**Kick-off: untethered survey vehicle**

Our hydrography crews map the seabed from small ships. They need an autonomous underwater vehicle that surveys alone and comes home without a swimmer or a boat in the water. We will build four a year.

**Mission.** It works to 300 m depth for 21 hours at a mean draw of 500 W. It surveys at 3 knots and can reach 6. Its own noise must not spoil the sonar images. The battery is 50.4 V nominal, to suit our deck chargers.

**Payload.** We supply two side-scan arrays, each 1,140 by 108 mm, one looking out to each side. We also supply a multibeam sounder, 166 by 104 mm, looking straight down.

**Handling.** Everything must fit a bay 4.8 m long and 820 mm square in section. Mass in air is 460 kg at most. Each lifting point carries 4 kN straight up. At the end of a dive the vehicle takes hold of a recovery line by itself. It then holds a pull of 10 kN, up to 20 degrees above its axis, with or without power.

**On deck.** Crews charge it, take off the data and trim it for anything from fresh water to sea water of 1.025, all without opening a pressure-tight space.

**Safety.** After a fault it must surface. If all power is lost, it must still start to rise within ten days.

**Environment.** Sea water, and decks from -10 to 45 °C.

**Cost.** Aim for €400,000 a vehicle with sensors, and no more than €15,000 of one-off tooling. Our largest lathe swings 420 mm; larger turned work would go outside. Processes and suppliers are otherwise open.

**Design reasoning**

## What the brief amounts to

- **Pressure:** 1,025 × 9.81 × 300 = 3.0 MPa.
- **Energy:** 500 W × 21 h = 10.5 kWh.
- **Recovery:** 10 kN at 20 degrees is 9.4 kN along the axis and 3.4 kN upward at the bow.
- **Water:** about 0.41 m³ displaced × 25 kg/m³ = 10 kg of lift lost between sea and fresh water.

## A slim dry hull in a flooded skin

| Choice | Taken | Rejected | Why it loses |
|---|---|---|---|
| Body | 380 mm pressure hull in a 465 mm flooded skin | One 465 mm pressure hull | Exceeds our lathe; flush arrays would need pockets 18.5 mm deep in the pressure wall |
| Hull bore | 364 mm | 300 mm | 68% of the area stretches 2.4 m of contents to 3.5 m, and the vehicle to 5.4 m |
| Hull metal | Aluminium | Steel; titanium | Steel caps of the same size alone add about 50 kg, far more than the mass margin; titanium costs several times as much |
| Fins | Four, at 45 degrees | Upright and level | Tips 474 mm from the axis would span 948 mm |
| Propeller drive | Direct | Geared | Gear teeth would add noise on every survey run |
| Weight release | Latch and corroding link | 10 W holding magnet | 210 Wh a dive, or 25 minutes of survey; the latch draws power only to let go |

## Keeping out 3 MPa

Four sections, each 585 mm between joints, have an 8 mm wall. Hoop stress is 3.02 × 190 / 8 = 72 MPa, against a yield of 240. By the Windenburg-Trilling formula, 503 mm of plain tube buckles near 10 MPa, about where it yields. Two ribs a section shorten the longest bay to 183 mm and lift that to about 29 MPa, so yield governs.

The cap's thinnest region, 34 mm, taken as a simply supported plate, sees 1.25 × 3.0 × (184.5/34)² = 110 MPa. The crown is 44 mm thick.

Grooved clamp bands join the sections at 416 mm flanges, inside the lathe's swing, and the same bands carry the skin and arrays. Each sealed joint has two 5.3 mm O-rings in 4.3 mm glands, a 19% squeeze.

## Taking the line without a swimmer

Two claws close across the bow. Links join their tails to a crosshead, which stops 2 mm past centre, so the line's pull locks them without power. A spring holds the crosshead there.

With 5 kN on a claw's tip, 93 mm from its pivot, the links carry 465 Nm / 47 mm = 9.9 kN. The tail's root is 10 by 48 mm and sees 9.3 kN × 38 mm / 3,840 mm³ = 92 MPa; the titanium yields at 275. If one claw takes all 10 kN, each of its 12 mm link pins is sheared at two faces, with 9.9 kN / 113 mm² = 88 MPa on each. Annealed 316 yields in shear at about 120, and 10 mm pins would see 126.

Two aluminium spars take the upward pull back to the front cap. At their worst bolt holes, ignoring the plates, bending is 3.42 kN × 258 mm / 4,965 mm³ = 178 MPa. Axial pull adds 9.

## What moves, and what moves it

| Axis | Needs | Has |
|---|---|---|
| Propeller, 6 knots | 141 N drag (coefficient 0.17 assumed) × 3.09 m/s / 0.65 = 670 W; 9.4 Nm at 680 rpm | 13 Nm rated, 720 rpm |
| Fin, 25 degrees at 6 knots | 0.060 m² × 4.9 kPa × 62 mm = 18 Nm at a lift coefficient of 1; 27 at 1.5 | 20 Nm rated, 37 peak, through a 100:1 strain wave gear |
| Claws | Spring, 98 N when open | 400 N over 68 mm |
| Weight latch | 82 N × 0.5 friction, at the link and again at the fork = 82 N | 250 N |

The propeller motor and fin drives are oil-filled. A compensator keeps the oil 0.4 bar above the sea, so their seals never face 3 MPa. Two angular-contact bearings take the propeller's thrust. Each fin has its own cartridge, with two tapered roller bearings on a 30 mm shaft.

## Coming up after a fault

An 8.4 kg steel cone hangs in the keel and frees 7.3 kg of lift. It is widest at the keel, so its clearance in the opening grows as it falls. Under water the latch pulls unless the safety controller holds it off, so a dead controller drops the weight. If every battery is flat, the zinc link corrodes through in seven days in sea water; fresh water slows it greatly.

For trim, three stacks behind keel covers hold eight steel plates and four polypropylene blanks. Swapping a plate for a blank changes lift by 0.18 l × 7.1 kg/l = 1.3 kg; all eight give 10.2 kg. Each stack comes off by four screws from outside.

## Making four a year

The tooling limit rules out injection moulds and casting dies. Most pieces are turned, milled, cut or printed.

| Pieces | Material | Process and what it asks |
|---|---|---|
| Hull sections, rings, caps | Aluminium 6061-T6 | Turned; flanges inside 420 mm, tube bore left as delivered between joints |
| Clamp bands, spars | Aluminium 6061-T6 | Milled |
| Thirteen skin panels | Aluminium 5052-H32, 4 mm | Laser cut, rolled; single curvature only |
| Nose and tail shells | ABS, 4 mm | Formed over raised tools; both nose halves share one |
| Claws; links; bushes | Titanium grade 2; stainless 316; phosphor bronze | Milled; laser cut and reamed; turned |
| Fin housings; shafts | Aluminium 6061-T6; stainless 316 | Turned |
| Fins; tips | ABS; ASA | Ball-milled from both sides along straight lines; printed |
| Hub; blades; spinner | Aluminium 6061-T6; acetal | Turned; milled singly and screwed in; turned |
| Nose window, service covers | Resin | Printed |
| Buoyancy blocks | Foam | Milled from board, of a grade that must bear 3 MPa |
| Drop weight; keel plates | Mild steel; stainless 316 | Turned; laser cut |

Batteries, motors, gears, bearings, seals, connectors and sensors are bought. Six zinc anodes on the caps and three on the hub protect the aluminium beside stainless steel and titanium.

## Cables, assembly and deck work

Four 50.4 V, 53 Ah modules lie low on a drawer fixed to the front cap. A floating coupler joins it to the electronics rack on the aft cap, so neither needs unplugging by hand. Wet cables leave through the caps; those to the mid-body run under the skin, through notches in the bands.

The hull is joined first, then rack and drawer slide in. Nose frame, tail frame and drives follow, then skin, fins and propeller. The drop weight then goes up through the keel on a new link, and the service covers and keel stacks go on last.

Charging is through a socket behind a cover in the bow. Data leaves in a canister that unscrews through the top of the tail. To reach the batteries, the nose comes off, the cap's wet cables are unplugged, and eight screws free the drawer.

## Check against the brief

The model that follows still lacks the changes named below to battery (with the ninth steel plate it calls for), fin shafts, cold charging and fresh-water release. The first two, the open sum on the spars and the missing prices hold up its issue to the workshop; the others hold up only charging in frost and dives in fresh water.

| Target | Verdict |
|---|---|
| 300 m | Met by calculation: 72 MPa in the wall, 110 in the caps and 3 × 79 − 58 = 179 at the edge of their worst port, against a yield of 240; pressure test to follow |
| 21 h at 500 W | Missed in service: 4 × 50.4 × 53 = 10.7 kWh gives 21.4 h only from new cells run flat; a 10% reserve leaves 19.2 h. A fifth module must go in: 13.4 kWh, or 24 h with that reserve; the vehicle grows to 4.56 m, and mass and trim have to be worked out again |
| 3 and 6 knots | To be tested; drag is assumed |
| Noise | To be tested |
| 50.4 V; arrays and sounder | Met: modules in parallel at 50.4 V; seats for two arrays of 1,140 × 108 mm and a sounder of 166 × 104 |
| 4.8 m; 820 mm square | Met: 4.28 m as the claws swing, 4.56 with the fifth module; 735 mm with fins on their stops |
| 460 kg | Within it by estimate only: 410 kg, or about 443 with the fifth module (17.5 kg) and its longer hull and skin (15 kg), which leaves 17; to be weighed |
| 4 kN a lifting point | Met by calculation: the titanium eye yields at 275 MPa and breaks at 345, and lifting gear asks for a factor of four. A shank 20 mm thick would leave 9 mm of metal beside the top bolt hole, at 136 MPa, a factor of 2.5. It is 30 mm thick at the bolts, which leaves 19 mm: 136 × 9 / 19 = 64 MPa, a factor of 5.4. Above them 20 mm of whole metal sees 61 |
| 10 kN line | Met by calculation with the pull shared: 187 MPa in the spars, against 240. Not shown on one claw alone: its link pins hold at 88 MPa, but the spar on its side could see 2 × 187 = 374 without the plates' help. That help must be worked out, or the spars widened, before one claw is proof-loaded. Catching the line unaided is to be tested |
| Charge, data and trim on deck | Access met; trim range to be confirmed in a tank. With the fifth module it must span 0.44 m³ × 25 kg/m³ = 11 kg, so a ninth steel plate must take a blank's place: 9 × 1.28 = 11.5 kg |
| Surfacing; ten days | Seven-day link in sea water, slower in cold, for which its maker must give the time; missed in fresh, where the link may outlast the ten days; release and ascent to be tested. Fresh water needs a timed release with its own cell, which opens within ten days or when that cell fails; its fit in the link's place, a pocket 36 mm wide and 20 deep in the weight, is still to be checked |
| -10 to 45 °C | Missed for charging in frost: lithium-ion cells must not be charged below 0 °C. The battery drawer and the emergency battery on the rack need heaters, or the crews must tell us that they can charge the vehicle indoors; the rest to be tested |
| €400,000; €15,000 tooling | Not costed; both must be priced before release. Aluminium hull, shared nose tool and absence of injection moulds serve both |

Weak spots still open:

- The fin shafts stand 62 mm behind the quarter chord. Hard turns at 6 knots can exceed the rated torque, so they must be short, and an unpowered fin swings to its stop. How long the motors bear 27 Nm, and how it steers with one fin hard over, must be worked out.
- A 1 kN knock on the side of a fin's tip puts 317 Nm on the 25 mm shaft. That is 207 MPa, about the yield of annealed 316. From ahead, up to 300 Nm meets the drive pin's 8 mm hole, where a section modulus of 700 mm³ is left: up to 430 MPa, so the shaft would bend. It needs a stronger steel, such as super duplex 1.4410, which yields at about 530.
- In fresh water all eight steel plates, or nine with the fifth module, are out, which leaves no further lightening in the keel stacks. Any shortfall must come off the trim bars behind the belly panels.
- The 416 mm flanges nearly fill the lathe. If its swing over the saddle is smaller, they go outside; the workshop has yet to tell us.

design.py (build123d, millimetres) builds the pieces and their assembly, and ends with product, the parts list, where each made piece names the folder of its shop programs. Part 1 of 5:

FILE: design.py
"""Survey vehicle: a pressure hull inside a flooded skin, with recovery claws, four fins and one propeller.

Stations run aft from the claw tips. Clock angles run round the hull axis from the top toward port.
"""
import functools
import math
from collections import namedtuple

from build123d import *


# ---------------------------------------------------------------- outside
AXIS_HEIGHT = 343
RADIUS, SKIN = 232.5, 4
INNER = RADIUS - SKIN
NOSE_TIP, NOSE_LENGTH = 35, 500
SKIN_FRONT, SKIN_AFT = 660, 3060
SEAM = 0.6
TAPER_START, TAPER_RADIUS, TAPER_ANGLE = 3310, 1200, 16.2
SHELL_END, COLLAR_FRONT, COLLAR_RADIUS, CONE_END, CONE_WALL = 3728, 3716, 155, 4056, 3
SLOT = 20  # half the height of the slot between the nose shells
WINDOW_EDGE = [(70, 29), (112, 30), (148, 43), (171, 72), (181, 110), (187, 146)]  # station, height
WINDOW_TOP, WINDOW_FOOT, WINDOW_TILT = 190, 39, 45
WINDOW_PANE, WINDOW_RIM = 3, 12
WINDOW_SCREWS = [(136, 28), (174, 56), (198, 112), (208, 160)]
COVER_SEAMS = [SKIN_FRONT, 1181, 1622, 2273, 2336, SKIN_AFT]
UPPER_STRIP, LOWER_STRIP, STRIP_WIDTH, STRIP_THICK, STRIP_END, PANEL_GAP = 61.5, 127, 16, 4, 3050, 5
STRIP_HOLE = 4.8  # ISO 273 coarse, for a row of screws over 2 m long
STRIP_CLOCKS = [UPPER_STRIP, LOWER_STRIP, -UPPER_STRIP, -LOWER_STRIP]
COVER_TABS = (700, 925, 1146, 1216, 1510, 1790, 2100, 2304, 2390, 2680, 2980)
TAB_LENGTH, TAB_REACH, TAB_PLAY = 30, 6.3, 0.7  # a tab reaches past the strip's middle, into a notch of the next panel
ARRAY_FRONT, ARRAY_LENGTH, ARRAY_HEIGHT, ARRAY_BACK = 1460, 1140, 108, 214
ARRAY_CLOCK = (UPPER_STRIP + LOWER_STRIP) / 2
FLANK_VENTS, COVER_VENTS = [(706, 114), (1176, 95)], [(1010, 45), (2970, 53)]
BLISTER_VENTS = (-190, 0, 190)
BLISTER_X, BLISTER_Z, BLISTER_AXES, BLISTER_RIB = 1045, 180, (369, 136, 148), 170  # width
ANTENNA_X, BEACON_X, STROBE_X, KEY_X, MODEM_X, CANISTER_X = 985, 1110, 1322, 1497, 3179, 3247
EYE_X, EYE_Z, EYE_BORE, EYE_BASE, EYE_TOP, EYE_THICK, EYE_SHANK = (640, 3069), 262, 40, 94, 298, 20, 30
EYE_ROOT = (30, 192, 4)  # the shank is thicker where its bolts pass: thickness, height of its shoulders and their fillet
STRAP_X, STRAP_CLOCK, STRAP, STRAP_PITCH = 3065, 4.6, (106, 14, 4.5), 20  # beside the aft eye, over the seam between cover and tail
SOUNDER_FRONT, SOUNDER_WIDTH, SOUNDER_FACE = 713, 104, 226
RIDGE = [(3432, 232), (3530, 230), (3620, 223.5), (3728, 203), (3837, 167), (3943, 117), (4016, 81)]
RIDGE_SECTION = (34, 60)  # half width and half height
FIN_LAND = (3555, 1.2, 14)  # the flat that each fin's nose swings over: station, depth of its step, fall in degrees

# ---------------------------------------------------------------- pressure hull
FIRST_JOINT, SECTION = 676, 585
JOINTS = [FIRST_JOINT + SECTION * k for k in range(5)]
BORE, WALL, RIB, RIB_WIDTH = 182, 8, 204, 12  # 380 across, for a lathe that swings 420
LAND, LAND_END, FLANGE, FLANGE_WIDTH, SOCKET, SPIGOT_LENGTH = 202, 52, 208, 12, 194, 36
SEAL_BORE, CAP_BORE, CAP_NECK, SEAL_LEAD = BORE + 2.5, 174, 12, 7  # both caps seal in a turned bore, which cleans up in any tube
CORD, GLAND, GROOVE, GROOVE_AT, SPIGOT_PLAY = 5.3, 4.3, 6.3, (6, 19), 0.06  # ISO 3601 cord in an H8/f7 spigot
HATCH_FACE, FRONT_FACE, AFT_FACE, AFT_FLOOR = 648, 614, 3095, 3059
DOME_FOOT, CROWN, DOME_RISE, DOME_HOLLOW = 104, 74, 18, 8
HATCH_CIRCLE, AFT_CIRCLE, AFT_CLOCKS = 195, 202.5, (26, 65, 115, 168)
BAND_WIDTH, BAND_GAP, BAND_SCREW_AT, BAND_POCKET, BAND_LIP = 56, 1, (32, 218, 14), 15, 20
CABLE_NOTCHES, CLOCK_PIN = (36, 148), (6, 12)
SIDE_TABS = [joint + x for joint in JOINTS[:-1] for x in (100, 390)]
STRIP_SCREWS = sorted([*COVER_TABS, *SIDE_TABS])
RIB_X = (SECTION / 3, SECTION * 2 / 3)
BAY_ENDS = (*(x - RIB_WIDTH / 2 for x in RIB_X), SECTION - 30)
PAD, PAD_X, PAD_SCREW_Y, PAD_DOWEL, SOUNDER_GRIP = 200, (45, RIB_X[0]), 18, (5, 12), 12  # two flats in a section's keel, for a sensor or for ballast
SOUNDER_LENGTH = 2 * (FIRST_JOINT - SOUNDER_FRONT) + sum(PAD_X)
BELLY_CLOCK, KEEL_CLOCK, TRIM_CLOCK = 141.5, 155, 136
TRIM_FRONTS, TRIM_HOLES, TRIM_BAR = (775, 2672), (14, 249, 281), (295, 24, 16)
KEEL_FRONT, KEEL_PLATE, KEEL_STACK, KEEL_BALLAST = 35, (300, 120, 5), 4, (2, 3, 3)  # a stack on the flats of each section but the first; so many of its plates are steel
KEEL_COVER_BACK, KEEL_SEAT = PAD + KEEL_STACK * KEEL_PLATE[2], 227
HULL_FOAM, HULL_FOAM_GAP, HULL_FOAM_GROOVE, HULL_FOAM_CLOCK = (135, 54), 1.5, (22, 224), 31  # length and angle; the groove passes a cable, and lets the air out
STRINGER_WIDTH, STRINGER_THICK = 24, 10
STRINGER_TOP = math.sqrt(INNER**2 - (STRINGER_WIDTH / 2) ** 2)
EYE_BOLTS = (118, 138, 158, 178)
CLEAT_THICK, CLEAT_WIDTH, CLEAT_BOLTS = 20, 30, (164, 184)
NOSE_CLEATS, TAIL_CLEATS = (55, 125, -55, -125), (16, KEEL_CLOCK, -16, -KEEL_CLOCK)
PORT, PORT_PITCH = 15.875, 25.4 / 18  # 5/8-18 UNF connector port
POWER_PORT, MICRO_PORT = (19.05, 25.4 / 16), (12.7, 25.4 / 20)  # 3/4-16 and 1/2-20 UNF connector ports

# ---------------------------------------------------------------- trays
FLOOR, TRAY_SHEET, TRAY_WIDTH, TRAY_SIDE = -110, 3, 262, 50
BATTERY_TRAY, RACK_TRAY = (686, 1934), (1944, 3021)
RUNNER_Y, RUNNER_LENGTH, RUNNER_SCREWS = (100, 120), 940, (-430, 0, 430)
HOOP_X, HOOP_THICK, HOOP_LEG, HOOP_INSIDE, HOOP_PLAY = (1912, 1960), 15, (100, 124), 156, 2
BRACKET = (70, 40, 6, 120)  # legs, wall, length
BRACKET_HOLE, BRACKET_WASHER = 12, (8.4, 21, 4)  # a tray is set 2 up or down on its cap, so that its runners bear in the tube as delivered
BATTERY, BATTERY_X = (276, 246, 156), [862 + 280 * k for k in range(4)]
Unit = namedtuple("Unit", "size places grams sold_as")
DRAWER_UNITS = {
    "Contactor": Unit((60, 60, 70), [(1875, -93)], 450, "sealed main contactor 100 V 100 A with auxiliary contact, coil 9-36 V"),
    "Bus fuse": Unit((40, 80, 35), [(1865, 0)], 270, "covered bus bar fuse holder 80 V with an 80 A, a 3 A and a 2 A fuse"),
    "Charge diode": Unit((60, 50, 30), [(1875, 94)], 120, "ideal diode module 80 V 50 A with fuse"),
    "Precharge relay": Unit((40, 20, 35), [(1865, -51.5)], 45, "sealed precharge relay 100 V DC 20 A, coil 9-18 V"),
    "Precharge resistor": Unit((40, 24, 16), [(1865, 54.5)], 25, "metal-clad precharge resistor 10 ohm 25 W, 50 J a pulse"),
}
RACK_UNITS = {
    "Network switch": Unit((80, 80, 35), [(2190, 62)], 400, "8-port gigabit Ethernet switch 12 V 5 W"),
    "Converter": Unit((190, 110, 45), [(2295, -62)], 2000, "isolated DC-DC converter 800 W with enable input, 36-75 V to 24 V 25 A, 12 V 12 A, 5 V 5 A"),
    "Vehicle computer": Unit((170, 110, 80), [(2320, 62)], 2200, "fanless vehicle computer 12 V 25 W with CAN and serial ports"),
    "Satellite modem": Unit((70, 34, 90), [(2445, 17)], 260, "Iridium data modem with GNSS receiver, 9-32 V 8 W, serial port"),
    "UHF radio": Unit((70, 34, 90), [(2445, 52)], 240, "UHF radio modem, 9-30 V 7 W, serial port"),
    "WiFi bridge": Unit((70, 34, 90), [(2445, 87)], 220, "WiFi bridge 2.4 GHz, 9-30 V 6 W, Ethernet port"),
    "Payload computer": Unit((200, 110, 100), [(2495, -62)], 3000, "fanless payload computer 12 V 45 W"),
    "Sonar electronics": Unit((200, 110, 150), [(2585, 62)], 4800, "side-scan and multibeam sonar transceiver 24 V 80 W"),
    "Emergency battery": Unit((90, 75, 50), [(2645, -62)], 540, "lithium-ion pack 14.4 V 6.8 Ah with protection, thermistor and 36-75 V charger"),
    "Propeller driver": Unit((150, 100, 45), [(2770, -62)], 900, "brushless servo driver 80 V 40 A, 80 A peak, with resolver input"),
    "Fin driver": Unit((44, 90, 30), [(2712 + 46 * k, 62) for k in range(4)], 200, "brushless servo driver 24 V 8 A with encoder input and dynamic braking"),
    "Claw driver": Unit((44, 90, 30), [(2896, 62)], 200, "brushless servo driver 24 V 8 A with encoder input and dynamic braking"),
    "Load switch": Unit((70, 100, 35), [(2885, -62)], 280, "8-channel electronic fuse and load switch 24 V, 3 A a channel, with CAN"),
}
UNITS = {**DRAWER_UNITS, **RACK_UNITS}
COUPLER, COUPLER_TONGUE, COUPLER_Z, COUPLER_LEAD = (44, 120, 60), (19, 76, 30), 36, 4
GUIDE_PIN, GUIDE_PIN_Y = (10, 36), 49  # the pins find their holes before the tongue meets its pocket
FAN_X, FAN, FAN_HOLES, FAN_Y, FAN_Z, FAN_BRACKET = 2955, (80, 80, 25), 71.5, 44, 60, (30, 180, 106)
PCB, SPACER, PROBE_SPACER = 1.6, 10, 60
BOARDS = {"Power board": ((160, 100), (2115, -50)), "Safety board": ((110, 90), (2090, 55))}
TERMINALS = {"Power board": {"battery": (-64, 0), "propeller": (64, 24), "converter": (64, -24), "sense": (-30, 38)},
             "Safety board": {"supply": (-44, -14), "contactor": (-44, 14), "latch": (44, 14), "computer": (44, -14), "depth": (32, -1), "key": (-16, 36), "front leak": (0, 36), "aft leak": (22, 36),
                              "test": (6, 4), "precharge": (-32, 36), "bus": (44, -27)}}
FUSES = [(24, TERMINALS["Power board"][load][1]) for load in ("propeller", "converter")]
BOARD_INSET, PROBE_SIZE, PROBE_X, PROBE_LEADS, GROMMET = 5, (50, 24), (790, 2900), ((706, 80), (2900, 0)), 12

# ---------------------------------------------------------------- claws and drop weight
PLATE, CLAW_THICK, RECESS = 6, 27, 5
GAP = SLOT - PLATE
PIVOT, PIVOT_PIN, BUSH, PIN_CLIP = (125, 95), 20, 25, (15, 29, 1.5, 12.6)  # a line that rises 20 degrees loads the bush's ends with 110 MPa
LEVER, LEVER_ANGLE, CLAW_OPEN, LINK, PAST_CENTRE = 50, 20, 45, 80, 2
LINK_PIN, LINK_THICK, TAIL_THICK, CROSSHEAD_HALF, CROSSHEAD_NOSE = 12, 8, 10, 13, 26
TAIL_ROOT, TAIL_END = (12, 24), 16  # where a claw's tail leaves its hub, along and across it, and the radius round its pin
GUIDE, GUIDE_PLAY = (24, 14), 0.6  # the crosshead's tongues, in a slot of each plate
TAIL_PIN = (PIVOT[0] + LEVER * math.cos(math.radians(LEVER_ANGLE)), PIVOT[1] + LEVER * math.sin(math.radians(LEVER_ANGLE)))
CROSS_PIN = (TAIL_PIN[0] - PAST_CENTRE, TAIL_PIN[1] - math.sqrt(LINK**2 - PAST_CENTRE**2))
TAIL_OPEN = (PIVOT[0] + LEVER * math.cos(math.radians(LEVER_ANGLE - CLAW_OPEN)), PIVOT[1] + LEVER * math.sin(math.radians(LEVER_ANGLE - CLAW_OPEN)))
STROKE = math.floor(TAIL_OPEN[0] + math.sqrt(LINK**2 - (TAIL_OPEN[1] - CROSS_PIN[1]) ** 2) - CROSS_PIN[0])
ACTUATOR_X, ACTUATOR, ROD = 325, (150, 64, 26), 14
SPRING = dict(wire=2, outer=20, active_coils=24, free_length=172, fitted_length=ACTUATOR_X - CROSS_PIN[0] - CROSSHEAD_HALF)
SIDE_STRIP, SLOT_SCREWS, SLOT_SCREW_Z, SLOT_BEVEL, SLOT_CLEAT = (165, 571), (233, 419), 29, 8.5, (42, 22, 17, 30)
ROOT_Y, ROOT_WIDTH, ROOT_FOOT, ROOT_BOLT_Z, ROOT_FILLET = 136, 54, 20, 44, 7.5
SPAR_TIP, SPAR_TAPER, SPAR_BLEND = (196, 28), (260, 370), 60  # each root block runs forward between the plates as a spar: station and width of its tip, and where it widens
SPAR_BOLTS = [(212, 123), (258, 122), (548, ROOT_Y), (572, ROOT_Y)]
FILLER_BOLT = (592, 204)
SONAR_X, SONAR = 163, (165, 124, 80)
WEIGHT_X, WEIGHT_D, WEIGHT_TOP, WEIGHT_PLAY, WEIGHT_CUP = 540, (140, 100), -135, 1, (36, 20)  # a cone, which no attitude can jam; diameters at keel and top
HANGER_THICK, HANGER_NECK, HANGER_HALF, HANGER_FORK, LATCH_STROKE, LATCH_LENGTH = 30, 22, 32, 12, 20, 100
PLUNGER, PLUNGER_REACH, LINK_EYE = 8, 34, (10, 20, 8)  # the eye's bore, width and thickness
SERVICE_X, SERVICE_CLOCK, SERVICE_COVER, SERVICE_LEDGE, SERVICE_DEPTH = 515, -135, (130, 110), (16, 5), 9  # over the charging socket, the vacuum port and the test switch

# ---------------------------------------------------------------- tail frame
FRAME_Y, FRAME_SHEET, FRAME_BEND, FRAME_FLANGE, FRAME_BOLT_Y = 107, 5, 8, 150, 136
FRAME_BOLTS = ((-95, 0, 95), (-42, 42))
SHELF_TOP, SHELF, SHELF_SCREWS = 150, (3138, 3290), (3160, 3268)
NAV_TOP, NAV_PLATE, NAV_SCREWS, NAV_X, DECK = -98, (3230, 3620), (3255, 3420, 3585), 3330, 12
DOPPLER_D, GUARD_D, CANISTER_D, NAV_DOWEL_Y = 126, 86, 36, 45
COMPENSATOR_X, WATER_PROBE = 3500, (40, 107)  # the probe stands under the compensator, with its face flush in the keel
FOAM_BOLTS = [(3240, 55), (3240, -55), (3450, 0)]
FOAM_THICK = 50
TAIL_COVER_X, TAIL_COVER_CLOCK, FILL_VALVE_AT = 3193, -160, (3243, 72)  # under the pinger, the aft anodes and the oil's fill valve
NOSE_FOAM_AT, LOWER_FOAM_X, NOSE_FOAM, NOSE_FOAM_BOLTS = (433, 85), 367, (190, 140, 60), (-60, 30)

# ---------------------------------------------------------------- fins
FIN_X, FIN_CLOCKS, FIN_RANGE, FIN_STOP = 3745, (45, 135, 225, 315), 25, 30
FIN_NOSE, FIN_TIP_NOSE, FIN_TRAIL, FIN_TIP, FIN_CAP = (-167, 206), -46, 90, 468, 6
FIN_ROOT = [FIN_NOSE, (-17, 164.5), (FIN_TRAIL, 146)]
FOIL = [(0, 0), (0.004, 0.063), (0.016, 0.125), (0.05, 0.218), (0.12, 0.33), (0.2, 0.41), (0.3, 0.47), (0.45, 0.5), (0.6, 0.45), (0.75, 0.32), (0.9, 0.15), (1, 0.035)]
FOIL_THICK = 0.16
FIN_SHAFT, SEAL_TRACK, FIN_SPAR, Z_SPAR, SHAFT_TOP = 30, 28, 25, 157, 270  # the shaft steps down outward, so that no ring touches the seal's track
DRIVE_PIN, DRIVE_PIN_Z, CROSS_BOLT_Z = (8, 50), 174, 215
CARRIER, CARRIER_WALL, CARRIER_CORNER, CARRIER_LENGTH, CARRIER_BOLT = 200, 12, 24, 108, 55
CARTRIDGE, CARTRIDGE_BORE, CARTRIDGE_FLANGE, CARTRIDGE_CIRCLE, SPLINE_CIRCLE = 78, 60, 106, 46, 27
Z_COVER, Z_HOUSING, Z_PLUG, Z_PLATE, Z_SPLINE, Z_WAVE, Z_CHAMBER, Z_FLANGE = 40, 45, 59.5, 67, 73, 79, 80, 86
SHAFT_FLANGE, LUG_AT, LUG, LUG_SLOT = 20, 24, 10, 10.8
FLEX_PILOT, FLEX_CIRCLE, FLEX_HUB, FLEX_BOSS, FLEX_FREE = 11, 9.75, 27.2, 2.5, 1.5  # the boss of a size 17 short cup, with room behind its diaphragm
FIN_MOTOR, FIN_AIR_GAP, Z_STACK, PLUG_FACE = 48, 20, (50, 63), 23
FIN_BEARING, FIN_CUP, FIN_SHIM, FIN_CLIP, FIN_SEAL = (47, 12), 9, (42, 0.5), (28.6, 37, 1.5, 5), (48, 7)  # 32906, DIN 988, DIN 471, DIN 3760
Z_CUPS, Z_ENCODER, Z_SEAL, Z_NECK = (105, 119), 114, 136, 143  # the cups lie back to back: 1 kN at the fin's tip asks 12 kN of the 24 that each bears at rest
Z_CONES = (Z_CUPS[0] - FIN_BEARING[1], Z_CUPS[1] + FIN_BEARING[1])
ENCODER_RING, ENCODER_HEAD = (34, 37, 6), (38, 44, 8)  # hub, rim and width; bore, rim and width
LEAD_GUARD, GUTTER, LEAD_CONNECTOR, CONNECTOR_TURN = (49.2, 51.4), 27.9, (3.2, 12, 10), 30  # the leads lie in the gutter between guard and housing
BULKHEAD = 16
FIN_BULKHEAD, MOTOR_BULKHEAD = FIN_X - CARRIER_LENGTH / 2 - BULKHEAD, FIN_X + CARRIER_LENGTH / 2

# ---------------------------------------------------------------- propeller
MOTOR_X, MOTOR_BORE, MOTOR_BARREL, MOTOR_CIRCLE, MOTOR_END = MOTOR_BULKHEAD + BULKHEAD, 65, 78, 71.5, 4009
STACK, WINDING, AIR_GAP = (3848, 3904), 12, 42
RESOLVER_X, FRONT_BEARING_X, THRUST_X, SEAL_CIRCLE = 3811, 3823, 3964, 34
LEAD_ROOM = 5  # ahead of the resolver
CONE_SCREWS = {3807: (90, 180, 270), 3878: (27, 153, -27, -153), 3991: (45, 135, -45, -135)}
HUB_X, HUB_LENGTH, HUB_RADII, PROP_SHAFT, SHAFT_END = 4060, 35, (64, 54), 25, 4124
SEAL_SEAT, SEAL_LENGTH, HUB_ANODE_CIRCLE = 8, 42.5, 33  # a 32 mm face seal of the short form of EN 12756
SLEEVE_COLLAR, SLEEVE_RECESS, SLEEVE_CLIP = (46, 6), (35, 3), (23.9, 31, 1.2, 4)  # the collar backs the seal's spring, and a DIN 471 circlip holds the sleeve while the hub is off
SEAL_X = HUB_X - SLEEVE_COLLAR[1] - SEAL_LENGTH
BLADE_CLOCKS, BLADE_PITCH, TANG, TANG_FROM, TANG_SCREWS, BLADE_Z = (8, 128, 248), 320, (22, 18), 22, (32, 50), 11
BLADE_ROWS = [(110, 32, 7), (140, 38, 5.4), (170, 34, 4.2), (190, 24, 3), (202, 11, 1.8)]  # radius, width, thickness
SPINNER_LENGTH, SPINNER_CIRCLE, SPINNER_GRIP, SPINNER_POCKET, SPINNER_RECESS = 155, 41, 25, 11, (44, 32)
PROP_WASHER = (17, 40, 6)
DOWEL_TIGHT = 0.02  # reamed so much under an m6 dowel
TIGHT, CUP_TIGHT, SEAL_TIGHT = 0.005, 0.015, 0.04  # on the radius, where a bearing ring, a roller bearing's cup (P7, in aluminium) or a seal is pressed on or in

# ---------------------------------------------------------------- screws
PITCH = {3: 0.5, 4: 0.7, 5: 0.8, 6: 1, 8: 1.25, 10: 1.5, 12: 1.75, 16: 2}
CLEAR = {3: 3.4, 4: 4.5, 5: 5.5, 6: 6.6, 8: 9, 10: 11, 16: 16.5}
HEAD = {3: 5.5, 4: 7, 5: 8.5, 6: 10, 8: 13, 10: 16}
HEX_KEY = {3: 2.5, 4: 3, 5: 4, 6: 5, 8: 6, 10: 8}
SUNK_KEY = {3: 2, 4: 2.5, 5: 3, 6: 4, 8: 5}
CAP, SUNK, BUTTON = "ISO4762", "ISO10642", "ISO7380"  # A4-70; where the name says so with medium threadlocker or a nylon patch, else with anti-seize paste
LET_IN = 0.2  # how far a countersunk head lies under a face that something bears on
POINT = math.tan(math.radians(31))  # a 118 degree drill point's length for each mm of radius


# ================================================================ geometry
def sin(degrees):
    return math.sin(math.radians(degrees))


def cos(degrees):
    return math.cos(math.radians(degrees))


def tan(degrees):
    return math.tan(math.radians(degrees))


TAPER_END = TAPER_START + TAPER_RADIUS * sin(TAPER_ANGLE)


def slope(x):
    """How many degrees the tail falls at a station."""
    return math.degrees(math.asin(max(0, min(x, TAPER_END) - TAPER_START) / TAPER_RADIUS))


def radius(x, wall=0):
    """The body's radius at a station, outside or under a wall."""
    if x < NOSE_TIP + NOSE_LENGTH:
        return (RADIUS - wall) * math.sqrt(max(0, 1 - ((NOSE_TIP + NOSE_LENGTH - x) / (NOSE_LENGTH - wall)) ** 2))
    return RADIUS - TAPER_RADIUS * (1 - cos(slope(x))) - max(0, x - TAPER_END) * tan(TAPER_ANGLE) - wall / cos(slope(x))


def breadth(x, z, wall=0):
    return math.sqrt(radius(x, wall) ** 2 - z**2)


def seat(point, out=(0, 0, 1)):
    """A place whose z axis points out of a face."""
    return Plane(point, z_dir=out).location


def station(x):
    """For turned pieces: z runs aft, y up."""
    return Plane((x, 0, 0), x_dir=(0, 1, 0), z_dir=(1, 0, 0)).location


def radial(x, clock, r=None):
    """A place on the skin, or at radius r, with z pointing outward."""
    return Rot(clock, 0, 0) * (Pos(x, 0, r) if r else Pos(x, 0, radius(x)) * Rot(0, slope(x), 0))


def on_nose(x, z, side):
    point = Vector(x, side * breadth(x, z), z)
    return seat(point, (min(0, x - NOSE_TIP - NOSE_LENGTH) / NOSE_LENGTH**2, point.Y / RADIUS**2, z / RADIUS**2))


def clocked(r, clock):
    """Across and up, at a radius and clock angle."""
    return -r * sin(clock), r * cos(clock)


def circle(r, count, z=0, first=0, out=1):
    return [seat((r * cos(first + 360 * k / count), r * sin(first + 360 * k / count), z), (0, 0, out)) for k in range(count)]


def within(place, seats):
    """Seats given in the hull's frame, as the piece at that place sees them."""
    return [place.inverse() * s for s in seats]


def each(places, seats):
    return [p * s for p in places for s in seats]


def oblong(length, width, z=0, out=1):
    return [seat((i * length / 2, j * width / 2, z), (0, 0, out)) for i in (-1, 1) for j in (-1, 1)]


def mirrored(points):
    """A half outline above the first axis, closed by its mirror image."""
    return [*points, *(type(p)((p[0], -p[1], *p[2:])) for p in reversed(points) if p[1])]


class Via(tuple):
    """A point in an outline that an arc passes through."""


def outline(points, plane=Plane.XY):
    """A sketch through corners (u, v), rounded corners (u, v, radius) and arcs."""
    if sum(a[0] * b[1] - a[1] * b[0] for a, b in zip(points, [*points[1:], points[0]])) < 0:
        points = points[::-1]
    with BuildSketch(plane) as sketch:
        with BuildLine():
            for k, p in enumerate(points):
                before, after = points[k - 1], points[(k + 1) % len(points)]
                if isinstance(p, Via):
                    ThreePointArc(before[:2], p[:2], after[:2])
                elif not isinstance(after, Via):
                    Line(p[:2], after[:2])
        make_face()
        for p in points:
            if len(p) == 3:
                fillet(sketch.vertices().sort_by_distance((*p[:2], 0))[0], p[2])
    return sketch.sketch


FLIP = Rot(180, 0, 0)
ABOUT = Rot(0, 0, 180)
UPWARD = (Align.CENTER, Align.CENTER, Align.MIN)

# ================================================================ features
Bore = namedtuple("Bore", "at along d depth tap tap_depth pitch sink ream flat through")
features = {}


def piece(make):
    """Builds a piece once. Its holes, studs and turned section stay with it, for the shop."""

    @functools.cache
    @functools.wraps(make)
    def made(*sizes):
        features.update(bores=[], studs=[], section=None)
        part = make(*sizes)
        part.bores, part.studs, part.turned = features["bores"], features["studs"], features["section"]
        return part

    return made


def section(points):
    """The half section (radius, z) of a piece that is turned about z."""
    features["section"] = outline(points, Plane.XZ)
    return features["section"]


def ring(inside, outside, z0, z1):
    return [(inside / 2, z0), (outside / 2, z0), (outside / 2, z1), (inside / 2, z1)]


def o_groove(land, root, z0, width):
    return [(land, z0), (root, z0), (root, z0 + width), (land, z0 + width)]


def holes(seats, d, depth, below=0, tap=0, tap_depth=0, pitch=0, sink=0, ream=False, flat=False, through=True, lead=1):
    """Drills a hole from `below` under each seat. Threads are drawn at their major diameter."""
    end = depth + through
    wall = [(tap / 2, -tap_depth - through), (d / 2, -tap_depth - through)] if tap else []
    mouth = [(sink / 2, lead), (sink / 2, 0), (d / 2, (d - sink) / 2)] if sink else [(max(d, tap) / 2, lead)]
    floor = [(0, -end)] if tap and through else [(d / 2, -end), (0, -end - (0 if flat or through else POINT * d / 2))]
    cutter = Solid.revolve(outline([(0, lead), *mouth, *wall[: 2 - through], *floor], Plane.XZ).face(), 360, Axis.Z)
    starts = [s * Pos(0, 0, -below) for s in seats]
    with Locations(*starts):
        add(cutter, mode=Mode.SUBTRACT)
    features["bores"] += [Bore(s.position, -Plane(s).z_dir, d, depth, tap, tap_depth, pitch, sink, ream, flat, through) for s in starts]


def tapped(seats, size, depth, below=0, through=False, pitch=None):
    pitch = pitch or PITCH[size]
    holes(seats, round(size - pitch + 0.01, 1), depth + (0 if through else 2.5 * pitch), below, size, depth, pitch, through=through)


def clearance(seats, size, depth, below=0, sunk=False, deeper=0):
    holes(seats, CLEAR[size], depth, below, sink=(2.24 * size + 2 * deeper) * sunk)


def insert_holes(seats, size, depth):
    holes(seats, size + 1, depth, flat=True, through=False)


def stud(size, length, pitch=None, z=0):
    """A male thread that hangs down from z."""
    with Locations((0, 0, z - length)):
        Cylinder(size / 2, length, align=UPWARD)
    features["studs"].append({"male": True, "d": size, "pitch": pitch or PITCH[size], "from": [0, 0, z], "to": [0, 0, z - length]})


def hexagon(across, z=0):
    with BuildSketch(Plane.XY.offset(z)) as sketch:
        RegularPolygon(across / 2, 6, major_radius=False)
    return sketch.sketch


# ================================================================ places
Screws = namedtuple("Screws", "standard size length seats")
AT, SCREWS = {}, {}


def screws(name, standard, size, length, seats):
    SCREWS[name] = Screws(standard, size, length, seats)
    AT[name] = seats


def seats_of(screw, name, copy=0):
    return within(AT[name][copy], AT[screw])


FORWARD, AFT, UP, DOWN, PORTSIDE, STARBOARD = (-1, 0, 0), (1, 0, 0), (0, 0, 1), (0, 0, -1), (0, -1, 0), (0, 1, 0)


# ================================================================ pressure hull
AT["Hull section"] = [station(x) for x in JOINTS[:-1]]
AT["Hatch ring"] = [station(HATCH_FACE)]
AT["Front cap"] = [station(FRONT_FACE)]
AT["Aft ring"] = [station(JOINTS[-1])]
AT["Aft cap"] = [Pos(AFT_FACE, 0, 0) * ABOUT * station(0)]
AT["Hull O-ring"] = [station(x + at + GROOVE / 2) for x in JOINTS[:-1] for at in GROOVE_AT]
AT["Hatch O-ring"] = [station(x + j * (at + GROOVE / 2)) for x, j in ((HATCH_FACE, 1), (AFT_FLOOR - CAP_NECK, -1)) for at in GROOVE_AT]
AT["Clamp band"] = [Pos(x, 0, 0) * turn * station(0) for x in JOINTS for turn in (Location(), ABOUT)]
CLOCK_SEATS = [seat((-FLANGE, 0, j * FLANGE_WIDTH / 2), FORWARD) for j in (-1, 1)]  # a pin in each flange clocks it to the band, and so to the next flange
AT["Clock pin"] = each(AT["Clamp band"][::2], [s * Pos(0, 0, -7) for s in CLOCK_SEATS])
PAD_SEATS = [[seat((FIRST_JOINT + x, y, -PAD), DOWN) for x in PAD_X for y in across] for across in ((-PAD_SCREW_Y, PAD_SCREW_Y), (0,))]  # for screws, for dowels
AT["Lifting eye"] = [Pos(FRONT_FACE, 0, 0) * ABOUT, Pos(AFT_FACE, 0, 0)]
AT["Shell cleat"] = [Rot(a, 0, 0) * station(x) for x, clocks in ((FRONT_FACE - CLEAT_THICK, NOSE_CLEATS), (AFT_FACE, TAIL_CLEATS)) for a in clocks]

BAND_SEATS = [seat((-BAND_SCREW_AT[0], j * BAND_SCREW_AT[1], j * BAND_SCREW_AT[2]), FORWARD) for j in (1, -1)]
EYE_SEATS = [seat((EYE_SHANK, 0, z), AFT) for z in EYE_BOLTS]
screws("Band screw", CAP, 8, 50, each(AT["Clamp band"], BAND_SEATS))
screws("Hatch screw", CAP, 6, 50, each(AT["Front cap"], circle(HATCH_CIRCLE, 8, first=22.5, out=-1)))
screws("Aft cap screw", CAP, 5, 45, [seat((AFT_FACE, *clocked(AFT_CIRCLE, j * a)), AFT) for a in AFT_CLOCKS for j in (1, -1)])
screws("Eye bolt", CAP, 10, 45, each(AT["Lifting eye"], EYE_SEATS))
screws("Cleat screw", CAP, 6, 30, [seat((x, *clocked(r, a)), out) for x, out, clocks in ((FRONT_FACE - CLEAT_THICK, FORWARD, NOSE_CLEATS), (AFT_FACE + CLEAT_THICK, AFT, TAIL_CLEATS)) for a in clocks for r in CLEAT_BOLTS])


def front_port(r, clock):
    return seat((FRONT_FACE - DOME_RISE * (r < CROWN), *clocked(r, clock)), FORWARD)


def aft_port(r, clock):
    return seat((AFT_FACE + DOME_RISE * (r < CROWN), *clocked(r, clock)), AFT)


FRONT_PORTS = {"sonar": front_port(50, 0), "actuator": front_port(0, 0), "claw sensor": front_port(50, 180), "latch": front_port(50, 120),
               "key": front_port(160, -CABLE_NOTCHES[0]), "sounder": front_port(160, CABLE_NOTCHES[1])}
AFT_PORTS = {"modem": aft_port(52, 0), "canister": aft_port(52, -40), "inertial": aft_port(52, 40), "fin 1": aft_port(52, 80), "fin 2": aft_port(52, 120),
             "water probe": aft_port(52, 160), "fin 3": aft_port(52, 240), "fin 4": aft_port(52, 280), "resolver": aft_port(0, 0),
             "port array": aft_port(165, ARRAY_CLOCK), "starboard array": aft_port(165, -ARRAY_CLOCK), "doppler": aft_port(125, -140), "oil level": aft_port(125, 35)}
POWER_SEAT = aft_port(52, 200)
AT["Connector"] = [*FRONT_PORTS.values(), *AFT_PORTS.values()]
AT["Antenna connector"] = [front_port(160, CABLE_NOTCHES[0])]
AT["Charge socket"] = [front_port(128, -132)]
AT["Depth sensor"] = [front_port(130, 18)]
AT["Depth switch"] = [aft_port(125, 140)]
AT["Vacuum port"] = [front_port(160, -CABLE_NOTCHES[1])]
AT["Relief valve"] = [front_port(130, -18)]
AT["Test switch"] = [front_port(50, -120)]
AT["Pinger"] = [aft_port(152, 180)]
FRONT_FITTINGS = ["Antenna connector", "Charge socket", "Depth sensor", "Vacuum port", "Relief valve", "Test switch"]
# Seating faces and threads are masked from the anodising, so that metal contact bonds hull, frames and drives to the anodes.
AT["Anode"] = [front_port(178, 12), front_port(178, -12), *(aft_port(r, j * clock) for r, clock in ((125, KEEL_CLOCK), (180, 169)) for j in (1, -1))]


def spigot(r, z):
    """A spigot with two O-ring grooves, from its shoulder to its end."""
    land, root = r - SPIGOT_PLAY, r - GLAND
    grooves = [p for at in GROOVE_AT for p in ((land, z + at), (root, z + at), (root, z + at + GROOVE), (land, z + at + GROOVE))]
    return [(land, z), *grooves, (land, z + SPIGOT_LENGTH - 3), (land - 1, z + SPIGOT_LENGTH)]


def socket_mouth():
    """The female end of a joint, from the floor of its socket round to the band's land."""
    return [(BORE, SPIGOT_LENGTH + 1 + SEAL_LEAD), (SEAL_BORE + 0.5, SPIGOT_LENGTH + 1), (SOCKET, SPIGOT_LENGTH + 1), (SOCKET, 4), (SOCKET + 1.5, 0), (FLANGE, 0), (FLANGE, FLANGE_WIDTH - 0.5), (FLANGE - 0.5, FLANGE_WIDTH), (LAND, FLANGE_WIDTH)]


def spigot_end(z):
    """The male end of a joint at z, from the band's land round to the bore."""
    return [(LAND, z - FLANGE_WIDTH), (FLANGE - 0.5, z - FLANGE_WIDTH), (FLANGE, z - FLANGE_WIDTH + 0.5), (FLANGE, z), *spigot(SOCKET, z), (SEAL_BORE + 1.5, z + SPIGOT_LENGTH), (SEAL_BORE, z + SPIGOT_LENGTH - 4)]


def clock_holes(name, length):
    pins = within(AT[name][0], each(AT["Clamp band"][::2], CLOCK_SEATS))
    holes([s for s in pins if 0 < s.position.Z < length], CLOCK_PIN[0] - DOWEL_TIGHT, 8, ream=True, through=False)


PAD_SPAN = (SOUNDER_FRONT - FIRST_JOINT - 3, PAD_X[1] + RIB_WIDTH)


@piece
def make_hull_section():
    skin = BORE + WALL
    ribs = [p for z in RIB_X for p in ((skin, z - RIB_WIDTH / 2), (RIB, z - RIB_WIDTH / 2), (RIB, z + RIB_WIDTH / 2), (skin, z + RIB_WIDTH / 2))]
    screw_seats, dowel_seats = (within(AT["Hull section"][0], row) for row in PAD_SEATS)
    with BuildPart() as part:
        revolve(section([*socket_mouth(), (LAND, LAND_END), (skin, LAND_END), *ribs, (skin, BAY_ENDS[-1]), (LAND, BAY_ENDS[-1]), *spigot_end(SECTION),
                         (SEAL_BORE, SECTION - CAP_NECK), (BORE, SECTION - CAP_NECK - SEAL_LEAD)]), Axis.Z)
        with Locations((0, -PAD, PAD_SPAN[0])):
            Box(SOUNDER_WIDTH, FLANGE - PAD, PAD_SPAN[1] - PAD_SPAN[0], align=(Align.CENTER, Align.MAX, Align.MIN), mode=Mode.SUBTRACT)
        tapped(screw_seats, 5, 9.5)
        holes(dowel_seats, PAD_DOWEL[0] - DOWEL_TIGHT, PAD_DOWEL[1] / 2 + 1, ream=True, through=False)
        clock_holes("Hull section", SECTION)
    return part.part


@piece
def make_hatch_ring():
    with BuildPart() as part:
        revolve(section([(SEAL_BORE, 4), (SEAL_BORE + 1.5, 0), (LAND, 0), *spigot_end(FIRST_JOINT - HATCH_FACE)]), Axis.Z)
        tapped(seats_of("Hatch screw", "Hatch ring"), 6, 18, below=HATCH_FACE - FRONT_FACE)
        clock_holes("Hatch ring", FIRST_JOINT - HATCH_FACE)
    return part.part


@piece
def make_aft_ring():
    """A flange for the aft cap, so that tail and rack come off with the mid-body's skin in place."""
    neck, length = BAND_WIDTH / 2 + 0.5, AFT_FLOOR - JOINTS[-1]
    with BuildPart() as part:
        revolve(section([(SOCKET, length), *socket_mouth()[3:], (LAND, neck), (FLANGE, neck), (FLANGE, length)]), Axis.Z)
        tapped(seats_of("Aft cap screw", "Aft ring"), 5, 10.3, below=AFT_FACE - AFT_FLOOR)
        clock_holes("Aft ring", length)
    return part.part


def cap(name, thick, rim, neck=0):
    """What both caps share: a crowned disc with its spigot, ports, and blind threads for what it carries."""
    end = thick + neck + SPIGOT_LENGTH
    mine = lambda places: within(AT[name][0], [p for p in places if abs(p.position.X - AT[name][0].position.X) < SECTION / 4])
    revolve(section([(0, -DOME_RISE), (CROWN, -DOME_RISE), Via(((CROWN + DOME_FOOT) / 2, -11)), (DOME_FOOT, 0), (rim - 1, 0), (rim, 1), (rim, thick), (SEAL_BORE - SPIGOT_PLAY, thick), *spigot(SEAL_BORE, thick + neck)[1:],
                     (CAP_BORE, end), (CAP_BORE, thick), (DOME_FOOT - 6, thick), (CROWN - 4, thick - DOME_HOLLOW), (0, thick - DOME_HOLLOW)]), Axis.Z)
    for port in mine([p for fitting in ("Connector", "Depth switch", *FRONT_FITTINGS) for p in AT[fitting]]):
        tapped([port], PORT, thick + (DOME_RISE - DOME_HOLLOW) * (port.position.Z < -1), through=True, pitch=PORT_PITCH)
    tapped(mine(AT["Eye bolt"]), 10, 17.5, below=EYE_SHANK)
    tapped(mine(AT["Cleat screw"]), 6, 12, below=CLEAT_THICK)
    tapped(mine(AT["Anode"] + AT["Pinger"]), 8, 14)
    tapped(mine(AT["Bracket screw, thread lock"]), 8, 17, below=BRACKET[2] + BRACKET_WASHER[2])


@piece
def make_front_cap():
    thick = HATCH_FACE - FRONT_FACE
    with BuildPart() as part:
        cap("Front cap", thick, LAND)
        clearance(seats_of("Hatch screw", "Front cap"), 6, thick)
        tapped(seats_of("Root bolt", "Front cap"), 10, 17, below=ROOT_FOOT)
        tapped(seats_of("Hanger screw", "Front cap"), 8, 16, below=HANGER_NECK)
    return part.part


@piece
def make_aft_cap():
    thick = AFT_FACE - AFT_FLOOR
    with BuildPart() as part:
        cap("Aft cap", thick, FLANGE, CAP_NECK)
        clearance(seats_of("Aft cap screw", "Aft cap"), 5, thick)
        tapped(within(AT["Aft cap"][0], [POWER_SEAT]), POWER_PORT[0], thick + DOME_RISE - DOME_HOLLOW, through=True, pitch=POWER_PORT[1])
        tapped(seats_of("Frame bolt, thread lock", "Aft cap"), 8, 17, below=FRAME_SHEET)
    return part.part


@piece
def make_clamp_band():
    """Half a band: it grips two hull flanges in its groove and carries the skin."""
    on_band = lambda places: within(station(0), places)
    stringer_floor = STRINGER_TOP - STRINGER_THICK
    with BuildPart() as part:
        with BuildSketch():
            Circle(INNER)
            Circle(LAND + 0.5, mode=Mode.SUBTRACT)
            with Locations((-BAND_GAP, 0)):
                Rectangle(2 * RADIUS, 2 * RADIUS, align=(Align.MIN, Align.CENTER), mode=Mode.SUBTRACT)
            notches = [(UPPER_STRIP, stringer_floor, 40), (LOWER_STRIP, stringer_floor, 40), (ARRAY_CLOCK, ARRAY_BACK, 200), (CABLE_NOTCHES[0], 215, 50), (CABLE_NOTCHES[1], 215, 30)]
            for clock, floor, width in notches:
                with Locations(Rot(0, 0, clock) * Pos(0, floor)):
                    RectangleRounded(width, 40, 7.5, align=(Align.CENTER, Align.MIN), mode=Mode.SUBTRACT)
        extrude(amount=BAND_WIDTH / 2, both=True)
        Cylinder(FLANGE, 2 * FLANGE_WIDTH + 0.1, mode=Mode.SUBTRACT)
        holes(CLOCK_SEATS, CLOCK_PIN[0] + 0.2, 8, below=-8)
        with BuildSketch(Plane.YZ.offset(-BAND_SCREW_AT[0])):
            with Locations(*((j * (BAND_SCREW_AT[1] + 7), j * BAND_SCREW_AT[2]) for j in (1, -1))):
                SlotCenterToCenter(14, BAND_POCKET)
        extrude(amount=-60, mode=Mode.SUBTRACT)
        clearance([s * Pos(0, 0, BAND_GAP - BAND_SCREW_AT[0]) * FLIP for s in BAND_SEATS], 8, BAND_SCREW_AT[0] - BAND_GAP)
        tapped([seat((-BAND_GAP, j * BAND_SCREW_AT[1], -j * BAND_SCREW_AT[2]), AFT) for j in (1, -1)], 8, 19.5)
        tapped(on_band([radial(0, a, stringer_floor) for a in (UPPER_STRIP, LOWER_STRIP)]), 5, stringer_floor - FLANGE, through=True)
        tapped(on_band([radial(x, a, INNER) for a in (BELLY_CLOCK, KEEL_CLOCK) for x in (-BAND_LIP, BAND_LIP)] + [radial(0, KEEL_CLOCK, INNER)]), 5, 13.5)
        tapped(on_band([Rot(ARRAY_CLOCK, 0, 0) * s for s in array_seats(0, ARRAY_BACK)]), 6, 15, through=True)
    return part.part


@piece
def make_lifting_eye():
    x, r, foot = FRONT_FACE - EYE_X[0], 34, INNER + 1
    flank = lambda side: (x + side * r * cos(24), EYE_TOP - r + r * sin(24))
    with BuildPart() as part:
        extrude(outline([(0, EYE_BOLTS[0] - 12), (EYE_SHANK, EYE_BOLTS[0] - 12), (EYE_SHANK, 226), (x + EYE_BASE / 2, RADIUS, 8), flank(1), Via((x, EYE_TOP)), flank(-1), (x - EYE_BASE / 2, RADIUS),
                         (x - EYE_BASE / 2, foot), (-29, foot, 5.5), (-29, FLANGE + 5, 4), (0, FLANGE + 5, 5.5)], Plane.XZ), EYE_THICK / 2, both=True)
        with Locations(Pos(x, 0, EYE_Z) * Rot(90, 0, 0)):
            Hole(EYE_BORE / 2)
        thick, shoulder, blend = EYE_ROOT
        extrude(outline(mirrored([(EYE_BOLTS[0] - 12, thick / 2), (shoulder, thick / 2), (shoulder, EYE_THICK / 2, blend), (shoulder + blend + 2, EYE_THICK / 2)]), Plane((0, 0, 0), x_dir=UP, z_dir=AFT)), EYE_SHANK)
        clearance(EYE_SEATS, 10, EYE_SHANK)
    return part.part


@piece
def make_shell_cleat():
    half, foot = CLEAT_WIDTH / 2, CLEAT_BOLTS[0] - 10
    top = math.sqrt(INNER**2 - half**2)
    with BuildPart() as part:
        extrude(outline([(-half, foot, 5), (half, foot, 5), (half, top), Via((0, INNER)), (-half, top)]), CLEAT_THICK)
        clearance([Pos(0, r, CLEAT_THICK) for r in CLEAT_BOLTS], 6, CLEAT_THICK)
        tapped([seat((0, INNER, CLEAT_THICK / 2), STARBOARD)], 5, 13.5)
    return part.part


# ================================================================ skin of the mid-body
def array_seats(x, r):
    return [Pos(x + j * BAND_LIP, j * 34, r) for j in (1, -1)]


def both_sides(holes_at):
    return [(x, side * clock) for x, clock in holes_at for side in (1, -1)]


Panel = namedtuple("Panel", "front aft clock half sunk drilled windows tabs notches")  # windows: from, to, half width along the skin


def panel(front, aft, clock, half, sunk=(), drilled=(), windows=(), tabs=()):
    """Its tabs lie under the strips, whose screws pass through them; it is notched for the tabs of its neighbours."""
    mine = lambda stations: [x for x in stations if front < x < aft]
    return Panel(front + SEAM / 2, aft - SEAM / 2, clock, half - math.degrees(PANEL_GAP / 2 / RADIUS), sunk, drilled, windows, mine(tabs), mine(COVER_TABS if tabs is SIDE_TABS else SIDE_TABS))


def cover(k, drilled=(), windows=()):
    front, aft = COVER_SEAMS[k : k + 2]
    vents = [(x, clock, 6) for x, clock in both_sides(COVER_VENTS) if front < x < aft]
    return panel(front, aft, 0, UPPER_STRIP, drilled=[*drilled, *vents], windows=windows, tabs=COVER_TABS)


RIB_CLOCKS = (-20, -7, 7, 20)
TRIM_SCREWS = [both_sides([(TRIM_FRONTS[k] + TRIM_HOLES[j], TRIM_CLOCK) for j in (0, k + 1)]) for k in (0, 1)]
BELLY_SCREWS = [both_sides([(JOINTS[k] + BAND_LIP, BELLY_CLOCK) if k else (JOINTS[0], KEEL_CLOCK), (JOINTS[k + 1] - BAND_LIP, BELLY_CLOCK) if k < 3 else (JOINTS[4] + BAND_LIP, KEEL_CLOCK)]) for k in range(4)]
FLOOD_HOLES = [(790, 0, 12), (BLISTER_X, 15, 12), (BLISTER_X, -15, 12)]  # under the blister
EYE_NOTCH = EYE_THICK / 2 + 1
keel_window = lambda joint: (joint + KEEL_FRONT - 1, joint + KEEL_FRONT + KEEL_PLATE[0] + 1, KEEL_PLATE[1] / 2 + 3)

PANELS = {
    "Blister cover": cover(0, [*FLOOD_HOLES, (ANTENNA_X, 0, CLEAR[16]), (BEACON_X, 0, CLEAR[16]), *((BLISTER_X - BLISTER_RIB, a, CLEAR[5]) for a in RIB_CLOCKS)], [(SKIN_FRONT, EYE_X[0] + EYE_BASE / 2 + 1, EYE_NOTCH)]),
    "Key cover": cover(1, [(KEY_X, 0, CLEAR[16]), (STROBE_X, 0, 12), *((BLISTER_X + BLISTER_RIB, a, CLEAR[5]) for a in RIB_CLOCKS)]),
    "Middle cover": cover(2, [(x, 0, 8) for x in (1750, 2150)]),
    "Narrow cover": cover(3),
    "Aft cover": cover(4, [(x, 0, 8) for x in (2520, 2920)], [(EYE_X[1] - EYE_BASE / 2 - 1, SKIN_AFT, EYE_NOTCH)]),
    "Front side panel": panel(SKIN_FRONT, ARRAY_FRONT - 1, ARRAY_CLOCK, ARRAY_CLOCK - UPPER_STRIP, drilled=[(x, a, 10) for x, a in FLANK_VENTS], tabs=SIDE_TABS),
    "Side panel": panel(ARRAY_FRONT - 1, SKIN_AFT, ARRAY_CLOCK, ARRAY_CLOCK - UPPER_STRIP, windows=[(ARRAY_FRONT - 1, ARRAY_FRONT + ARRAY_LENGTH + 1, ARRAY_HEIGHT / 2 + 2)], tabs=SIDE_TABS),
    "Front belly panel": panel(SKIN_FRONT, JOINTS[1], 180, 180 - LOWER_STRIP, BELLY_SCREWS[0] + TRIM_SCREWS[0], [(1130, 180, 16)], [(SOUNDER_FRONT - 1, SOUNDER_FRONT + SOUNDER_LENGTH + 1, SOUNDER_WIDTH / 2 + 3)]),
    "Belly panel": panel(JOINTS[1], JOINTS[2], 180, 180 - LOWER_STRIP, BELLY_SCREWS[1], [(JOINTS[2] - 120, 180, 16)], [keel_window(JOINTS[1])]),
    "Aft belly panel": panel(JOINTS[3], SKIN_AFT, 180, 180 - LOWER_STRIP, BELLY_SCREWS[3] + TRIM_SCREWS[1], [(JOINTS[4] - 120, 180, 16)], [keel_window(JOINTS[3])]),
}
AT.update({name: [Rot(p.clock, 0, 0) * Pos(p.front, 0, 0)] for name, p in PANELS.items()})
for side_panel in ("Front side panel", "Side panel"):
    AT[side_panel].append(Rot(-2 * ARRAY_CLOCK, 0, 0) * AT[side_panel][0])
AT["Belly panel"].append(Pos(SECTION, 0, 0) * AT["Belly panel"][0])
AT["Stringer"] = [radial(SKIN_FRONT, a, STRINGER_TOP) for a in STRIP_CLOCKS]
AT["Flank strip"] = [radial(SKIN_FRONT, a, RADIUS) for a in STRIP_CLOCKS]
AT["Trim weight"] = [radial(x, a, STRINGER_TOP) for x in TRIM_FRONTS for a in (TRIM_CLOCK, -TRIM_CLOCK)]
# The vehicle is ballasted for its water from outside: a steel plate in place of a blank takes 1.3 kg off its lift. The blanks lie next to the hull.
AT["Keel cover"] = [Pos(x + KEEL_FRONT, 0, 0) * FLIP for x in JOINTS[1:4]]
KEEL_STACKS = [[p * Pos(0, 0, KEEL_COVER_BACK - (k + 1) * KEEL_PLATE[2]) for k in range(KEEL_STACK)] for p in AT["Keel cover"]]
AT["Keel plate"] = [p for stack, steel in zip(KEEL_STACKS, KEEL_BALLAST) for p in stack[:steel]]
AT["Keel blank"] = [p for stack, steel in zip(KEEL_STACKS, KEEL_BALLAST) for p in stack[steel:]]
BAYS = [joint + end - HULL_FOAM[0] - 1 for joint in JOINTS[:-1] for end in BAY_ENDS]
FOAM_BAYS = {HULL_FOAM_CLOCK: BAYS[4:], ARRAY_CLOCK: BAYS[2:4] + BAYS[-2:]}  # on top behind the key switch, and on the flanks ahead of and behind the arrays
AT["Hull foam"] = [Rot(j * clock, 0, 0) * station(x) for clock, bays in FOAM_BAYS.items() for x in bays for j in (1, -1)]
AT["Sonar array"] = [radial(ARRAY_FRONT, a, ARRAY_BACK) for a in (ARRAY_CLOCK, -ARRAY_CLOCK)]
AT["Multibeam sounder"] = [Pos(SOUNDER_FRONT, 0, 0)]
AT["Sounder dowel"] = [s * Pos(0, 0, -PAD_DOWEL[1] / 2) for s in PAD_SEATS[1]]
AT["Blister"] = [Pos(BLISTER_X, 0, 0)]
AT["Blister rib"] = [Pos(BLISTER_X, 0, 0) * turn * Pos(BLISTER_RIB, 0, 0) for turn in (Location(), ABOUT)]
AT["Antenna"], AT["Beacon"], AT["Key switch"] = ([radial(x, 0)] for x in (ANTENNA_X, BEACON_X, KEY_X))


def on_blister(x, y=0):
    a, b, c = BLISTER_AXES
    rise = math.sqrt(1 - (x / a) ** 2 - (y / b) ** 2)
    return seat((x, y, BLISTER_Z + c * rise), (x / a**2, y / b**2, rise / c))


AT["Strobe"] = [AT["Blister"][0] * on_blister(STROBE_X - BLISTER_X) * Pos(0, 0, 0.1)]

STRINGER_SEATS = [Pos(x - SKIN_FRONT, 0, 0) for x in JOINTS]
STRIP_SEATS = [Pos(x - SKIN_FRONT, 0, STRIP_THICK) for x in STRIP_SCREWS]
ARRAY_SEATS = [s for x in JOINTS[2:4] for s in array_seats(x - ARRAY_FRONT, 8)]
RIB_SEATS = [radial(0, a, INNER - 0.06) * FLIP for a in RIB_CLOCKS]
screws("Stringer screw", SUNK, 5, 16, each(AT["Stringer"], [s * Pos(0, 0, -LET_IN) for s in STRINGER_SEATS]))
screws("Strip screw", SUNK, 4, 16, each(AT["Flank strip"], STRIP_SEATS))
screws("Belly screw", SUNK, 5, 16, [radial(*at) for row in BELLY_SCREWS for at in row])
screws("Trim screw", SUNK, 5, 16, [radial(*at) for row in TRIM_SCREWS for at in row])
screws("Sounder screw", CAP, 5, 20, [s * Pos(0, 0, SOUNDER_GRIP) for s in PAD_SEATS[0]])
screws("Array screw", CAP, 6, 20, each(AT["Sonar array"], ARRAY_SEATS))
screws("Rib screw", BUTTON, 5, 16, each(AT["Blister rib"], RIB_SEATS))
screws("Blister screw", SUNK, 5, 12, [AT["Blister"][0] * on_blister(i * BLISTER_RIB, j * 18) for i in (1, -1) for j in (1, -1)])  # in its crest, so that it lifts off the beacon alone
AT["Rib insert"] = [s * Pos(0, 0, -SKIN - 0.3) for s in AT["Rib screw"] + AT["Blister screw"]]
KEEL_SEATS = [Pos(x - KEEL_FRONT, j * PAD_SCREW_Y, 0) for x in PAD_X for j in (1, -1)]
screws("Keel screw", BUTTON, 5, 35, each(AT["Keel cover"], [s * Pos(0, 0, KEEL_SEAT) for s in KEEL_SEATS]))


def sector(inside, outside, half, x=0):
    arc = lambda r: [clocked(r, -half), Via((0, r)), clocked(r, half)]
    return outline([*arc(outside), *arc(inside)[::-1]], Plane.YZ.offset(x))


def panel_edge(p):
    """A panel's half angle over its tabs, and what is cut from both its edges: from, to, and the half angle that is left."""
    beyond = lambda length: p.half + math.degrees((PANEL_GAP / 2 + length) / RADIUS)
    ends = [p.front, *(x + j * TAB_LENGTH / 2 for x in p.tabs for j in (-1, 1)), p.aft] * bool(p.tabs)
    notch = TAB_LENGTH / 2 + TAB_PLAY
    cuts = [(front, aft, p.half) for front, aft in zip(ends[::2], ends[1::2])] + [(x - notch, x + notch, beyond(-TAB_REACH - TAB_PLAY)) for x in p.notches]
    return beyond(TAB_REACH) if p.tabs else p.half, cuts
